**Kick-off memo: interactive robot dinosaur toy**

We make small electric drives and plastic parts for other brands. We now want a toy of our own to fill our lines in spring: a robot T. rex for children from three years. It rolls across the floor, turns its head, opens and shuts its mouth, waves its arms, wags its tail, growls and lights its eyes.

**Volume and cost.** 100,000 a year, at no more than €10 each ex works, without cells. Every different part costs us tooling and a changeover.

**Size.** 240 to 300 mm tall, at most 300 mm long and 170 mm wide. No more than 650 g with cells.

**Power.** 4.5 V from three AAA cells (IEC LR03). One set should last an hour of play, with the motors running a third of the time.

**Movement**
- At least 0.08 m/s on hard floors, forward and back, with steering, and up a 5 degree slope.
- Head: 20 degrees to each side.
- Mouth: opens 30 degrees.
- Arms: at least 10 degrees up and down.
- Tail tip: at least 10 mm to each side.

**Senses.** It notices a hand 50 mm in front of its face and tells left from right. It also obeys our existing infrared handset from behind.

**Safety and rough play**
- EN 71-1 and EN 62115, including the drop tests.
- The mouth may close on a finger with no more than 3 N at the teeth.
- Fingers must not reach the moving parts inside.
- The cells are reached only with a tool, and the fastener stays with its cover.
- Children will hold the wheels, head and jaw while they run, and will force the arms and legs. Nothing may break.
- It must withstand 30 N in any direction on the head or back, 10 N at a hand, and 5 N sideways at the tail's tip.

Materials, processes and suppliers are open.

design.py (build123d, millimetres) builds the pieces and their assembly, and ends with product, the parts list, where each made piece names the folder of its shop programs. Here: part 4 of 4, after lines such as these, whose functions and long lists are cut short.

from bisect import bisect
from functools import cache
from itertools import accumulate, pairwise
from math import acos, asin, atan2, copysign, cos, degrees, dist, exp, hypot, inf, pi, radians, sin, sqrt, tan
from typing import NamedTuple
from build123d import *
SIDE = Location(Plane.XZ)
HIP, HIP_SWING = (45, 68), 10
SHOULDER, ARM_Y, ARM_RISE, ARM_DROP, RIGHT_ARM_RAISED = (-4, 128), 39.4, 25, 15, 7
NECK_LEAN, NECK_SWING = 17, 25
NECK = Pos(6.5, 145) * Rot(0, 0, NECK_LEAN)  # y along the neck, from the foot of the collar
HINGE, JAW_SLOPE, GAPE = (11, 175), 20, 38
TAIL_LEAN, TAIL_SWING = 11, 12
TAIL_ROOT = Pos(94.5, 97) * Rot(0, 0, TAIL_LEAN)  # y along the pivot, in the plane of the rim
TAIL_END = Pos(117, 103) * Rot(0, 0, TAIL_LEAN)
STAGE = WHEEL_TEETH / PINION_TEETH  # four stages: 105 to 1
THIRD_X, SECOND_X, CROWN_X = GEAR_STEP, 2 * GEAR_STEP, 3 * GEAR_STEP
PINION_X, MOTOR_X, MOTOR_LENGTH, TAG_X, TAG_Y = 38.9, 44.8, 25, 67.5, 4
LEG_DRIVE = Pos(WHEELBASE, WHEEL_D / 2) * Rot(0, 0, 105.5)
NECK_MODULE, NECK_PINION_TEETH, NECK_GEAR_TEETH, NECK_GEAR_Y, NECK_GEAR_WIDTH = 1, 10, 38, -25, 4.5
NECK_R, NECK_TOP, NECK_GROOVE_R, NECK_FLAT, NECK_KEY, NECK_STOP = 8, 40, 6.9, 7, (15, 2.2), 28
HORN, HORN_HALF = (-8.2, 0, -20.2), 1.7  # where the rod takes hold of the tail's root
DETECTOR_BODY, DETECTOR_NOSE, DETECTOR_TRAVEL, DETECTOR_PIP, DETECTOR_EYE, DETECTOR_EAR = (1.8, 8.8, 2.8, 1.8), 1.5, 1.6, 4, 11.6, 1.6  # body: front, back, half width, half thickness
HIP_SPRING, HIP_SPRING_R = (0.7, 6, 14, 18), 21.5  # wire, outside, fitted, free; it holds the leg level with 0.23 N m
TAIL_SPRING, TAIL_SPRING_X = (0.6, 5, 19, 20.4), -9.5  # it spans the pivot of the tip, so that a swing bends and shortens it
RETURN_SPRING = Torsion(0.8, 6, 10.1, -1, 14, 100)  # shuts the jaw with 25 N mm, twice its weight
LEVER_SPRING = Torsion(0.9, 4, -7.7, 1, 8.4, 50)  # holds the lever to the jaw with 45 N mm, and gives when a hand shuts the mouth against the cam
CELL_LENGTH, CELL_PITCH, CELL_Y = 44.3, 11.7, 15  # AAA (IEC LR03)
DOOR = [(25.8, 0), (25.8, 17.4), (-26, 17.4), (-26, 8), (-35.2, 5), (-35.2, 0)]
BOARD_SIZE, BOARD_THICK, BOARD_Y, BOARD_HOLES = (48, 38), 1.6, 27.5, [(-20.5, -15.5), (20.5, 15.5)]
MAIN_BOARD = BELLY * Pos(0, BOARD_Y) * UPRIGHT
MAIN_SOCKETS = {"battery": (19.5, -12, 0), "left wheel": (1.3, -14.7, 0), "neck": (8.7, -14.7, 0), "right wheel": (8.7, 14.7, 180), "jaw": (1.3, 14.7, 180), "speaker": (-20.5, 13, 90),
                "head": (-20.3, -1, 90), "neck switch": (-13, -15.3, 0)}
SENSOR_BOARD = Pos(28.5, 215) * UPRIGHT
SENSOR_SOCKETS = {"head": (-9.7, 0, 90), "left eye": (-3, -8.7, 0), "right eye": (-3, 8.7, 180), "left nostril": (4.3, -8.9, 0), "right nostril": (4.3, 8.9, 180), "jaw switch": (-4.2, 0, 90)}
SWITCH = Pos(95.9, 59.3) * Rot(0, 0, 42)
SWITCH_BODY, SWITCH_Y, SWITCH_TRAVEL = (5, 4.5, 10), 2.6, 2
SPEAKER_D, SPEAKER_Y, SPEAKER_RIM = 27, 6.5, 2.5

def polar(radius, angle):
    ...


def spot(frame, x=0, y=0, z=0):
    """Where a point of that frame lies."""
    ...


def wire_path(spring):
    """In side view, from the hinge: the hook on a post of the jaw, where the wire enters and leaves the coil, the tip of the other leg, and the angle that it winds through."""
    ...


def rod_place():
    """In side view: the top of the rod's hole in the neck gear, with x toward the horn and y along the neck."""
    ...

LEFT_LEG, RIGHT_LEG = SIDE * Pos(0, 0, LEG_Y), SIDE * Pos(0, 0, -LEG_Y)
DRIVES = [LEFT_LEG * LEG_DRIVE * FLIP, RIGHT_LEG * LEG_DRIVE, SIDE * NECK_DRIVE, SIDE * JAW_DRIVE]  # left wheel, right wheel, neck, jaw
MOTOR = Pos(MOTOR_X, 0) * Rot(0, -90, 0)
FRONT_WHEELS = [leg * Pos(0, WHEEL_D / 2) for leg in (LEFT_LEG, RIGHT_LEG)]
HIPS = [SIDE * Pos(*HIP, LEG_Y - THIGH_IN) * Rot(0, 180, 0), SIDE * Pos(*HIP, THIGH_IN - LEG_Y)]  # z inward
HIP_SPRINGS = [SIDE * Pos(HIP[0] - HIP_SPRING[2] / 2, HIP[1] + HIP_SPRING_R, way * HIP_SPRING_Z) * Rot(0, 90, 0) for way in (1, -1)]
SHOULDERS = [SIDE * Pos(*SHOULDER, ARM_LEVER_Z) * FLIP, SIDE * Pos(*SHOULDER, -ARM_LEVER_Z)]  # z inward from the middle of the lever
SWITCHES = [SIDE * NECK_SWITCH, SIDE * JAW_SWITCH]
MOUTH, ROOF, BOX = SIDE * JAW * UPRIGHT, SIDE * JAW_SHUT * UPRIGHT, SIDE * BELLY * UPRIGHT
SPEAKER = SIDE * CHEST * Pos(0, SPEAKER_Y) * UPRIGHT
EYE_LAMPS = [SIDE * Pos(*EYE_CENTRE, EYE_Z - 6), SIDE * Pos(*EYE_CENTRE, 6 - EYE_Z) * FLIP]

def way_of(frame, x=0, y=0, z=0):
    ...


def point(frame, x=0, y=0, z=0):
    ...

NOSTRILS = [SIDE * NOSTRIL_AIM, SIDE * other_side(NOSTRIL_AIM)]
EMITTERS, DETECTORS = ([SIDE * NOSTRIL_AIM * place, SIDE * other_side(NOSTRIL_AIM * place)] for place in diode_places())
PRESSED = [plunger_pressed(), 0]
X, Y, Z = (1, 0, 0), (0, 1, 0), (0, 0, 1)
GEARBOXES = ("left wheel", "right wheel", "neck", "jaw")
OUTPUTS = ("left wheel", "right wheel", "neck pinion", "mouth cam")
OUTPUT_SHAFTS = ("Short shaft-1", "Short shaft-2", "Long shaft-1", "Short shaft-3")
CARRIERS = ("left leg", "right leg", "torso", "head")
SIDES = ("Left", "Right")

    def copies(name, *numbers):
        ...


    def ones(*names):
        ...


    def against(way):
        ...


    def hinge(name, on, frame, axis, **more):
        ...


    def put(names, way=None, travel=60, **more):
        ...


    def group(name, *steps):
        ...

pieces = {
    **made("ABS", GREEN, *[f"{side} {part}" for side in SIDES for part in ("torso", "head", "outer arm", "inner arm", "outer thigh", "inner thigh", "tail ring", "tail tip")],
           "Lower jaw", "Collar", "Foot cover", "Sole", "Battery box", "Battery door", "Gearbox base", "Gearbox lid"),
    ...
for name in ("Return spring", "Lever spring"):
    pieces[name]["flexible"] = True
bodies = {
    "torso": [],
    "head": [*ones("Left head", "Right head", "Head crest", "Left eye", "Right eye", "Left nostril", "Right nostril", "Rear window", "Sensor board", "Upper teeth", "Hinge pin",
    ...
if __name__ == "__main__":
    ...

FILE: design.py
    joints = [
        hinge("neck", "torso", SIDE * NECK, Y, moves="head", range=[-NECK_SWING, NECK_SWING]),
        hinge("jaw", "head", Pos(HINGE[0], 0, HINGE[1]), Y, range=[0, GAPE]),
        hinge("jaw lever", "head", Pos(HINGE[0], 0, HINGE[1]), Y, range=[0, GAPE]),
        hinge("tail root", "torso", SIDE * TAIL_ROOT, Y, range=[-TAIL_SWING, TAIL_SWING]),
        hinge("tail end", "tail root", SIDE * TAIL_END, Y, range=[-TAIL_SWING, TAIL_SWING]),
        {**hinge("tail rod", "tail root", SIDE * TAIL_ROOT * Pos(HORN) * Rot(0, 0, NECK_LEAN - TAIL_LEAN), Y), "type": "turn-slide", "range": {"slide": [-0.6, 0.6], "turn": [-16, 16]}},
        {"name": "switch", "type": "slide", "on": "torso", "moves": "switch", "at": point(SIDE * SWITCH), "axis": Y, "range": [0, SWITCH_TRAVEL]},
        *[{"name": name, "type": "slide", "on": on, "moves": name, "at": point(place), "axis": way_of(place, *X), "range": [-pressed, DETECTOR_TRAVEL - pressed]}
          for name, on, place, pressed in zip(("neck switch", "jaw switch"), ("torso", "head"), SWITCHES, PRESSED)],
    ]
    stops = [{"joint": "tail root", "at": way * TAIL_SWING, "between": ones("Tail root link", f"{side} torso")} for way, side in zip((1, -1), SIDES)]
    stops += [{"joint": "tail end", "at": way * TAIL_SWING, "between": ones("Tail end link", f"{side} tail ring")} for way, side in zip((1, -1), SIDES)]
    joins = [*[[f"{side} eye-1", f"{side} head-1", "glue"] for side in SIDES], *[[f"Eye LED-{n}", f"{side} eye-1", "glue"] for n, side in enumerate(SIDES, 1)],
             *[[f"{side} nostril-1", f"{side} head-1", "glue"] for side in SIDES],
             *[[f"{piece}-{n}", f"{side} nostril-1", "glue"] for piece in ("Infrared emitter", "Phototransistor") for n, side in enumerate(SIDES, 1)],
             ["Tongue-1", "Lower teeth-1", "glue"], ["Neck gear-1", "Neck post-1", "press"], ["Mouth cam-1", "Short shaft-3", "press"],
             ["Neck pinion-1", "Long shaft-1", "press"], ["Hinge pin-1", "Neck post-1", "press"], ["Door nut-1", "Battery box-1", "press"],
             # the contacts bite into their slots with barbs
             *[[copy, "Battery box-1", "press"] for copy in ones("Rear bridge contact", "Front bridge contact", "Minus terminal", "Plus terminal")]]
    couples = [{"follows": "neck pinion", "drive": "neck", "ratio": NECK_GEAR_TEETH / NECK_PINION_TEETH, "between": ones("Neck pinion", "Neck gear")}]
    followers = [{"joint": "jaw lever", "between": ones("Jaw lever", "Mouth cam"), "toward": 1}, {"joint": "jaw", "between": ones("Lower teeth", "Jaw lever"), "toward": -1},
                 {"joint": "neck switch", "between": ["Detector plunger-1", "Neck gear-1"], "toward": -1}, {"joint": "jaw switch", "between": ["Detector plunger-2", "Mouth cam-1"], "toward": -1}]
    order = []

    # Legs and arms. A hip gives when it is forced, and its spring levels it again. As the head turns, the arm on that side sinks out of the jaw's way and the other rises.
    for n, side in enumerate(SIDES, 1):
        name = side.lower()
        bodies[f"{name} leg"] = [*ones(f"{side} outer thigh", f"{side} inner thigh"), *[f"{piece}-{n}" for piece in ("Thigh screw", "Shin screw", "Hip pivot", "Foot cover", "Sole", "Middle claw", "Front axle")],
                                 *[f"{piece}-{k}" for piece in ("Inner thigh screw", "Hip screw", "Side claw") for k in (2 * n - 1, 2 * n)], *copies("Sole screw", 3 * n - 2, 3 * n - 1, 3 * n)]
        bodies[f"{name} arm"] = [*ones(f"{side} outer arm", f"{side} inner arm"), f"Arm lever-{n}", f"Shoulder washer-{n}", f"Shoulder screw-{n}"]
        bodies[f"{name} wheel"] = [f"Drive hub-{n}", f"Tyre-{n}"]
        bodies[f"{name} front wheel"] = [f"Idler hub-{n}", f"Tyre-{n + 2}"]
        joints += [hinge(f"{name} hip", "torso", Pos(point(HIPS[n - 1])), Y, moves=f"{name} leg", range=[-HIP_SWING, HIP_SWING], lifted=True),
                   hinge(f"{name} shoulder", "torso", Pos(point(SHOULDERS[n - 1])), Y, moves=f"{name} arm", range=[-ARM_DROP, ARM_RISE]),
                   hinge(f"{name} front wheel", f"{name} leg", FRONT_WHEELS[n - 1], Z)]
        stops += [{"joint": f"{name} hip", "at": way * HIP_SWING, "between": [f"Hip pivot-{n}", f"{side} torso-1"]} for way in (1, -1)]
        stops += [{"joint": f"{name} shoulder", "at": end, "between": ones(f"{side} inner arm", f"{side} torso")} for end in (-ARM_DROP, ARM_RISE)]
        followers.append({"joint": f"{name} shoulder", "between": [f"Arm lever-{n}", "Neck gear-1"], "toward": -1})
        joins += [[*ones(f"{side} outer arm", f"{side} inner arm"), "glue"], [f"Drive hub-{n}", f"Short shaft-{n}", "press"], [f"Tyre-{n}", f"Drive hub-{n}", "press"],
                  [f"Tyre-{n + 2}", f"Idler hub-{n}", "press"]]

    # The four gearboxes: pinion, crown, second, third and output gear.
    for n, (name, last, shaft, carrier, drive) in enumerate(zip(GEARBOXES, OUTPUTS, OUTPUT_SHAFTS, CARRIERS, DRIVES), 1):
        up, screws = way_of(drive, *Z), copies("Gearbox screw", 2 * n - 1, 2 * n)
        train = [(last, f"Output gear-{n}", shaft, drive), (f"{name} third gear", f"Spur gear-{n + 4}", f"Short gear pin-{n}", drive * Pos(THIRD_X, 0)),
                 (f"{name} second gear", f"Spur gear-{n}", f"Long gear pin-{n + 4}", drive * Pos(SECOND_X, 0)), (f"{name} crown gear", f"Crown gear-{n}", f"Long gear pin-{n}", drive * Pos(CROWN_X, 0)),
                 (f"{name} motor", f"Motor pinion-{n}", f"Motor armature-{n}", drive * MOTOR)]
        bodies[carrier] += [f"Gearbox base-{n}", f"Gearbox lid-{n}", f"Motor-{n}", *screws]
        for k, (body, gear, spindle, frame) in enumerate(train):
            bodies[body] = [*bodies.get(body, []), gear]
            joints.append(hinge(body, carrier, frame, Z))
            if k in (0, 4):
                bodies[body].append(spindle)
                joins.append([gear if k else f"Gear clutch-{n}", spindle, "press"])
            else:
                bodies[carrier].append(spindle)
        bodies[last].append(f"Gear clutch-{n}")
        couples += [{"follows": fast[0], "drive": slow[0], "ratio": -STAGE, "between": [fast[1], slow[1]]} for slow, fast in pairwise(train)]
        order += [group(f"{last} set", put(shaft), put(f"Gear clutch-{n}", up, 35), put(f"Output gear-{n}", against(up), 35)),
                  group(f"{name} motor set", put([f"Motor-{n}", f"Motor armature-{n}"]), put(f"Motor pinion-{n}", way_of(drive * MOTOR, *Z), 15)),
                  group(f"{name} gearbox", put(f"Gearbox base-{n}"), put([row[2] for row in train[1:4]], up, 25), *[put(row[1], up, 25) for row in train[3:0:-1]],
                        put(f"@{last} set", up, 40), put(f"@{name} motor set", up, 40), put(f"Gearbox lid-{n}", up, 25), put(screws, up, 20))]

    for n, side in enumerate(SIDES, 1):
        name, inward = side.lower(), (0, 3 - 2 * n, 0)
        outward, pair = against(inward), (2 * n - 1, 2 * n)
        order += [group(f"{name} drive wheel", put(f"Drive hub-{n}"), put(f"Tyre-{n}", outward, 10)),
                  group(f"{name} idler", put(f"Idler hub-{n}"), put(f"Tyre-{n + 2}", outward, 10), put(f"Front axle-{n}", outward, 15)),
                  group(f"{name} leg set", put(f"@{name} wheel gearbox"), put(f"@{name} drive wheel", outward, 15), put(f"Foot cover-{n}", way_of(SIDE * LEG_DRIVE, *X), 90),
                        put([f"Middle claw-{n}", *copies("Side claw", *pair)], against(Z), 30), put(f"@{name} idler", against(Z), 30), put(f"Sole-{n}", against(Z), 30),
                        put(copies("Sole screw", 3 * n - 2, 3 * n - 1, 3 * n), against(Z), 25), put(f"{side} inner thigh-1", inward, 45), put(f"{side} outer thigh-1", outward, 45),
                        put([f"Thigh screw-{n}", f"Shin screw-{n}"], outward, 35), put(copies("Inner thigh screw", *pair), inward, 40)),
                  group(f"{name} arm set", put(f"{side} inner arm-1"), put(f"{side} outer arm-1", outward, 12)),
                  group(f"{name} flank", put(f"{side} torso-1"), put(f"@{name} leg set", outward, 40), put(f"Hip spring-{n}", inward, 50),
                        put(f"Hip pivot-{n}", inward, 50), put(copies("Hip screw", *pair), inward, 55), put(f"@{name} arm set", outward, 55), put(f"Arm lever-{n}", inward, 50),
                        put(f"Shoulder washer-{n}", inward, 50), put(f"Shoulder screw-{n}", inward, 55)),
                  group(f"{name} nostril", put(f"{side} nostril-1"), put([f"Infrared emitter-{n}", f"Phototransistor-{n}"], way_of(NOSTRILS[n - 1], 0, 0, -1), 12)),
                  group(f"{name} face", put(f"{side} head-1"), put(f"{side} eye-1", inward, 50), put(f"Eye LED-{n}", inward, 45), put(f"@{name} nostril", inward, 35))]

    mouth_up, neck_up, belly_down = way_of(MOUTH, *Z), way_of(SIDE * NECK, *Y), way_of(BOX, 0, 0, -1)
    # The jaw's lever and both springs sit on the neck post while it goes in between the hinge arms; the springs are wound and hooked once the pin is in.
    order += [
        group("lever set", put("Jaw lever-1"), put("Lever spring-1", against(Y), 15)),
        group("neck set", put("Neck post-1"), put("Return spring-1", against(Y), 15), put("@lever set", Y, 15)),
        group("mouth", put("Lower jaw-1"), put("Lower teeth-1", mouth_up, 30), put(copies("Tray screw", 1, 2), mouth_up, 50), put("Tongue-1", mouth_up, 50), put("@neck set", mouth_up, 90),
              put("Hinge pin-1", against(Y), 55), put("Collar-1", against(neck_up), 50), put("Neck gear-1", against(neck_up), 15)),
        group("jaw drive", put("@jaw gearbox"), put("Mouth cam-1", Y, 15)),
        group("head set", put("@left face"), put(ones("Head crest", "Rear window", "Sensor board"), Y, 45), put("@jaw drive", Y, 45),
              put(["Detector switch-2", "Detector plunger-2"], Y, 30), put("Switch screw-2", Y, 30), put(["@mouth", "Upper teeth-1"], Y, 70), put("@right face", Y, 55), put(copies("Head screw", 1, 2, 3, 4), Y, 65)),
        group("neck drive", put("@neck gearbox"), put("Neck pinion-1", neck_up, 30)),
        group("head and drive", put("@head set"), put("@neck drive", way_of(SIDE * NECK, -1, 0, 0), 170)),
        group("battery set", put("Battery box-1"), put(ones("Rear bridge contact", "Front bridge contact", "Minus terminal", "Plus terminal"), belly_down, 30),
              put("Door nut-1", against(belly_down), 15), put("Main board-1", against(belly_down), 10), put(copies("Board screw", 1, 2), against(belly_down), 12)),
        group("tail link", put("Tail end link-1"), put("Tail spring-1", way_of(SIDE * TAIL_END, -1, 0, 0), 25)),
        put("@left flank"), put("@battery set", Y), put(ones("Switch", "Switch knob"), Y), put(ones("Speaker", "Back crest"), Y), put(ones("Detector switch", "Detector plunger"), Y),
        put("Switch screw-1", Y), put("Tail root link-1", Y), put("@head and drive", Y, 85), put("Tail rod-1", None, path=[way_of(SIDE * NECK, 0, 11), (0, 60, 0)]),
        put("@right flank", Y, 90), put(copies("Torso screw", 1, 2, 3, 4, 5), Y, 90),
        put("Left tail ring-1", against(Y), 90), put("@tail link", Y, 90), put("Right tail ring-1", Y, 90), put("Left tail tip-1", against(Y), 90), put("Right tail tip-1", Y, 90),
        put(copies("Tail screw", 1, 2, 3, 4, 5), Y, 90),
        *[put(copy, belly_down, 80) for copy in copies("Cell", 1, 2, 3)],
        put("Door retainer-1", belly_down, 80),
        put("Battery door-1", None, path=[way_of(BOX, -2.5, 0, -0.6), way_of(BOX, 0, 0, -70)], turn={"at": point(BOX, DOOR[0][0], 0, 3), "axis": Y, "angle": -14}),
        put("Door screw-1", belly_down, 80),
    ]

    # Supply: three AAA cells, 4.5 V -> slide switch in the plus lead -> J1, reverse-polarity switch and resettable 1.25 A fuse on the main board. The switch is also the stop.
    # With everything running it gives 1.04 A, and about 2 A for a moment if all motors start together. The controller and the infrared receiver each have a diode and a capacitor to ride that out.
    # Motors, 0.2 A under load and 0.86 A stalled, each behind a resettable 0.3 A fuse, on 26 AWG leads: left wheel U2 -> J2 and right wheel U3 -> J4, through the hips; neck U2 -> J3;
    # jaw U3 -> J5, through the neck. Speaker, 0.15 A: voice chip U4 -> J6. Neck switch, closed while the head looks to the right: J8.
    # There are no brakes or encoders: neck and jaw are timed from their switches, which they pass in every cycle.
    # The leads of the right eye, nostril and wheel have a loop, so that they can be plugged in before their shell is closed.
    # Leads are soldered to their tags and end in keyed crimp plugs at the boards; the plugs are not drawn
    def cable(colour, d, *stretches):
        """Each stretch is a body, a frame and points in that frame."""
        knots = [(body, spot(frame, *p)) for body, frame, *points in stretches for p in points]
        runs = [(b[1] - a[1]).normalized() for a, b in pairwise(knots)]
        ways = [runs[0], runs[0], *[(a + b).normalized() for a, b in pairwise(runs[1:-1])], runs[-1], runs[-1]]
        return {"d": d, "finish": f"{colour} plastic", "through": [[body, [round(v, 2) for v in at], [round(v, 3) for v in way]] for (body, at), way in zip(knots, ways)]}

    def plug(name, k, rise=2.0):
        """The end of a lead in a socket of the main board; k counts half pitches from its middle."""
        x, y, angle = MAIN_SOCKETS[name]
        along, top = (k / 2, 4.1) if name in ("head", "neck switch") else (k, 5.6)
        return "torso", SIDE * MAIN_BOARD * Pos(x, y, BOARD_THICK) * Rot(0, 0, angle), (along, 0, 6.5 + rise), (along, 0, top)

    def small_plug(name, k, rise=1.5):
        x, y, angle = SENSOR_SOCKETS[name]
        return "head", SIDE * SENSOR_BOARD * Pos(x, y, BOARD_THICK) * Rot(0, 0, angle), (k / 2, 0, 4.1 + rise), (k / 2, 0, 4.1)

    def leaving(stretch):
        return *stretch[:2], *stretch[:1:-1]

    def tag(body, drive, k):
        return body, drive, (TAG_X, k * TAG_Y, -9), (TAG_X, k * TAG_Y, -9.6)

    BOARD, POST, LEAD, FINE = SIDE * MAIN_BOARD, SIDE * NECK, 1.0, 0.7
    cables = [
        cable("red", LEAD, ("torso", BOX, (-24.1, CELL_PITCH, 23.9), (-22, CELL_PITCH, 23.9), (0, 4, 23.8), (18, 0, 24.4), (24, 0, 25), (27.2, 0, 23), (28, 0, 18)), ("torso", SIDE * SWITCH, (0, 9.5, 0), (0, 8.9, 0))),
        cable("red", LEAD, ("torso", SIDE * SWITCH, (0, 8.9, 2.5), (0, 9.5, 2.5)), ("torso", BOX, (27.4, -2.6, 18.5), (27.2, -3, 24), (26.5, -3.5, 31), (25.6, -4, 39.5), (20.5, -8.5, 44)), plug("battery", -1, 3.5)),
        cable("black", LEAD, ("torso", BOX, (24.3, -CELL_PITCH, 24.6), (24.6, -CELL_PITCH, 25.6), (25.5, -11.5, 30.5), (26, -19.5, 39.5), (22, -15, 43)), plug("battery", 1, 3.5)),
    ]
    # The eight leads from the sensor board to the main board lie round one centre line.
    trunk = [(body, spot(frame, *p)) for body, frame, *points in (
        ("head", SIDE, (14, 227, 3.5), (8.5, 221.5, 11), (8, 210, 14.5), (9, 199, 14.5), (6, 190.5, 12.5), (1.5, 187.5, 7), (-3.4, 186, 2.4)), ("head", POST, (0, NECK_TOP - 3, 0.5), (0, 10, -0.5)),
        ("torso", POST, (0, -21, -1), (0, -27.8, 5), (0, -29.3, 12), (0, -35, 15), (1, -50, 14.5)), ("torso", BOARD, (-21, -8, 22))) for p in points]
    across, sections = Vector(Y), []
    for before, (body, at), after in zip([trunk[0], *trunk], trunk, [*trunk[1:], trunk[-1]]):
        along = (after[1] - before[1]).normalized()
        across = (across - along * across.dot(along)).normalized()
        sections.append((body, Location(Plane(at, across, along))))
    for n, (colour, angle) in enumerate(zip(("red", "black", "yellow", "green", "blue", "white", "orange", "grey"), (0, 45, 315, 90, 270, 135, 225, 180))):
        cables.append(cable(colour, FINE, leaving(small_plug("head", 2 * n - 7, 0.8)), *[(*section, polar(0.95, angle)) for section in sections], plug("head", 2 * n - 7, 3)))
    for k, colour in ((-1, "red"), (1, "black")):
        for n, side in enumerate(SIDES):
            name, way, leg = side.lower(), 1 - 2 * n, (LEFT_LEG, RIGHT_LEG)[n]
            cables += [
                cable(colour, LEAD, tag(f"{name} leg", DRIVES[n], k), (f"{name} leg", DRIVES[n], (70.5, k * 7.5, -14), (76, k * 12.5, -7.5), (74.5, k * 11.5, 5), (70, k * 7, 11)),
                      (f"{name} leg", leg * Pos(*HIP), (k * way * 2.5 - 3, 4.5, -way * 10), (k * way * 0.8 - 0.3, 0.4, -way * 13.2)), ("torso", leg * Pos(*HIP), (k * way * 0.8, -0.3, -way * 17.5), (k * way * 0.8, 5, -way * 22.5)),
                      ("torso", SIDE, *[(x + k * 0.6, y + k * 0.4, way * z) for x, y, z in ([(47, 79, 17)], [(40, 80, 16), (22, 81, 14), (10, 84, 11), (10, 90, 6), (22, 92, 5), (42, 93, 9)])[n]]),
                      ("torso", BOARD, (MAIN_SOCKETS[f"{name} wheel"][0] - 4 + k * way, -way * 14.7, 16 + k * way / 2)), plug(f"{name} wheel", k, 3.5)),
                cable(colour, FINE, ("head", EYE_LAMPS[n], (k * 1.25, 0, -3.8), (k * 1.25, 0, -5)),
                      ("head", SIDE, *[(x + k * 0.5, y + k * 0.5, way * z) for x, y, z in ([(7, 225.6, 19)], [(-4, 224, 21), (-17, 224, 18), (-23, 231, 16), (-17, 238, 15), (2, 238, 14), (14, 231, 12.5)])[n]],
                       (21, 226.4, way * 10.5 + k / 2)), small_plug(f"{name} eye", k)),
            ]
            slack = ([(-25, 209, 20), (5, 212, 20)], [(-25, 209, 22), (-13, 205, 26), (-6, 211, 26), (-12, 218, 26), (-9, 226, 25), (-1, 219, 25), (6, 214, 22)])[n]
            for pin_at, diodes in ((k - 2, EMITTERS), (k + 2, DETECTORS)):
                cables.append(cable(colour, FINE, ("head", diodes[n], (k * way * 1.25, 0, -3.8), (k * way * 1.25, 0, -4.6)),
                                    ("head", SIDE, *[(x, y - 0.4 * pin_at, way * z) for x, y, z in ((-58, 229.5, 14.5), (-53, 222.5, 15.5), (-47, 215, 18), (-40, 210, 19.5), *slack, (22, 223, 19), (30, 229, 13.5))]),
                                    small_plug(f"{name} nostril", pin_at, 2.2)))
        cables += [
            cable(colour, LEAD, tag("torso", DRIVES[2], k), ("torso", POST, (43.5 + k * 0.7, -24 + k, 5.6 + k * 3.5), (43.4 + k * 0.7, -30, 16), (42 + k * 0.7, -45, 17.5)), ("torso", BOARD, (9.5 + k, -15.5, 22)), plug("neck", k)),
            cable(colour, LEAD, tag("head", DRIVES[3], k), ("head", SIDE, *[(x, y + k * 0.6, z) for x, y, z in ((-46.6 - 1.5 * k, 229.5 - 3.6 * k, -14.6), (-46.5, 216, -14.5), (-39, 209.5, -13), (-24, 205, -12), (-13, 196.3, -5), (-8, 190.8, -2.5))]),
                  ("head", POST, (-2, NECK_TOP + 2, -1.5 + k * 0.6), (k * 2.6, 10, 1)), ("torso", POST, (k * 2.6, -23, 1), (k * 2.6, -28.4, -5), (k * 2.6, -29.6, -11.5), (k * 2.4, -35, -14.5), (k * 2 + 1, -50, -14)),
                  ("torso", BOARD, (-6 - k, 13, 23)), plug("jaw", k)),
            cable(colour, LEAD, ("torso", SPEAKER, (11, 2 * k, SPEAKER_RIM + 0.4), (11, 2 * k, SPEAKER_RIM + 4)), ("torso", BOARD, (-38, 7 + k, 14), (-25, 12.5 + k, 15)), plug("speaker", k)),
            cable(colour, FINE, ("torso", SWITCHES[0], (5.55 + 1.25 * k, 4.4, 0), (5.55 + 1.25 * k, 5.6, 0)),
                  ("torso", POST, *[(x - k * 0.5, y - k * 0.5, z) for x, y, z in ((23.5, -16, 4), (29, -21, 10), (29, -32, 14.5), (24, -50, 15))]), ("torso", BOARD, (-11 + k / 2, -13.5, 21)), plug("neck switch", k)),
            cable(colour, FINE, ("head", SWITCHES[1], (5.55 + 1.25 * k, 4.4, 0), (5.55 + 1.25 * k, 5.6, 0)),
                  ("head", SIDE, *[(x + k * 0.5, y, z) for x, y, z in ((29.5, 206, -11.5), (29.5, 212, -16.5), (29.5, 219, -17.5), (28.5, 224.5, -12), (25, 226, -4))]), small_plug("jaw switch", k))]

    def torsion(copy, spring, body):
        hook, _, _, tip, _ = wire_path(spring)
        return {"copy": copy, "from": [body, point(SIDE * Pos(*HINGE), *tip)], "to": ["jaw", point(SIDE * Pos(*HINGE), *hook)]}

    product = {
        "name": "Interactive robot dinosaur toy",
        "yearly": 100000,
        "pieces": pieces, "bodies": bodies, "joins": joins, "joints": joints, "stops": stops, "couples": couples,
        "followers": followers,
        "loops": [{"between": ["tail rod", "head"], "at": point(SIDE * rod_place(), 0, -3), "axis": neck_up}],
        "springs": [torsion("Return spring-1", RETURN_SPRING, "head"), torsion("Lever spring-1", LEVER_SPRING, "jaw lever"),
                    {"copy": "Tail spring-1", "from": ["tail root", point(SIDE * TAIL_END, TAIL_SPRING_X)], "to": ["tail end", point(SIDE * TAIL_END, TAIL_SPRING_X + TAIL_SPRING[2])]},
                    *[{"copy": f"Hip spring-{n}", "from": ["torso", point(place)], "to": [f"{side.lower()} leg", point(place, 0, 0, HIP_SPRING[2])], "window": True}
                      for n, (side, place) in enumerate(zip(SIDES, HIP_SPRINGS), 1)]],
        "rolls": {"along": against(X), "wheels": [["left wheel", "Tyre-1"], ["right wheel", "Tyre-2"], ["left front wheel", "Tyre-3"], ["right front wheel", "Tyre-4"]]},
        # Through 105 to 1 a motor gives 0.03 N m at 0.2 A and 0.17 stalled, and turns the output at 600 degrees a second unloaded; the peak is what the clutch passes. The neck has 3.8 to 1 more.
        "drives": [{"joint": joint, "by": [f"Motor-{n}", f"Motor armature-{n}"], "rated": rated, "peak": peak, "speed": speed}
                   for n, (joint, rated, peak, speed) in enumerate([("left wheel", 0.03, 0.07, 600), ("right wheel", 0.03, 0.07, 600), ("neck", 0.1, 0.24, 158), ("mouth cam", 0.03, 0.07, 600)], 1)],
        "cables": cables,
        "order": order,
        "show": [{"move": {"roll": 110, "neck": NECK_SWING, "mouth cam": 360}, "light": True, "seconds": 1.5},
                 {"move": {"roll": 220, "neck": -NECK_SWING, "mouth cam": 720}, "seconds": 1.5},
                 {"move": {"roll": 110, "neck": NECK_SWING, "mouth cam": 1080}, "seconds": 1.5},
                 {"move": {"roll": 0, "neck": 0, "mouth cam": 1440}, "seconds": 1.5}],
        "spec": {"grams": 510, "volts": 4.5, "size": [268, 152, 270]},  # the mass is an estimate
    }
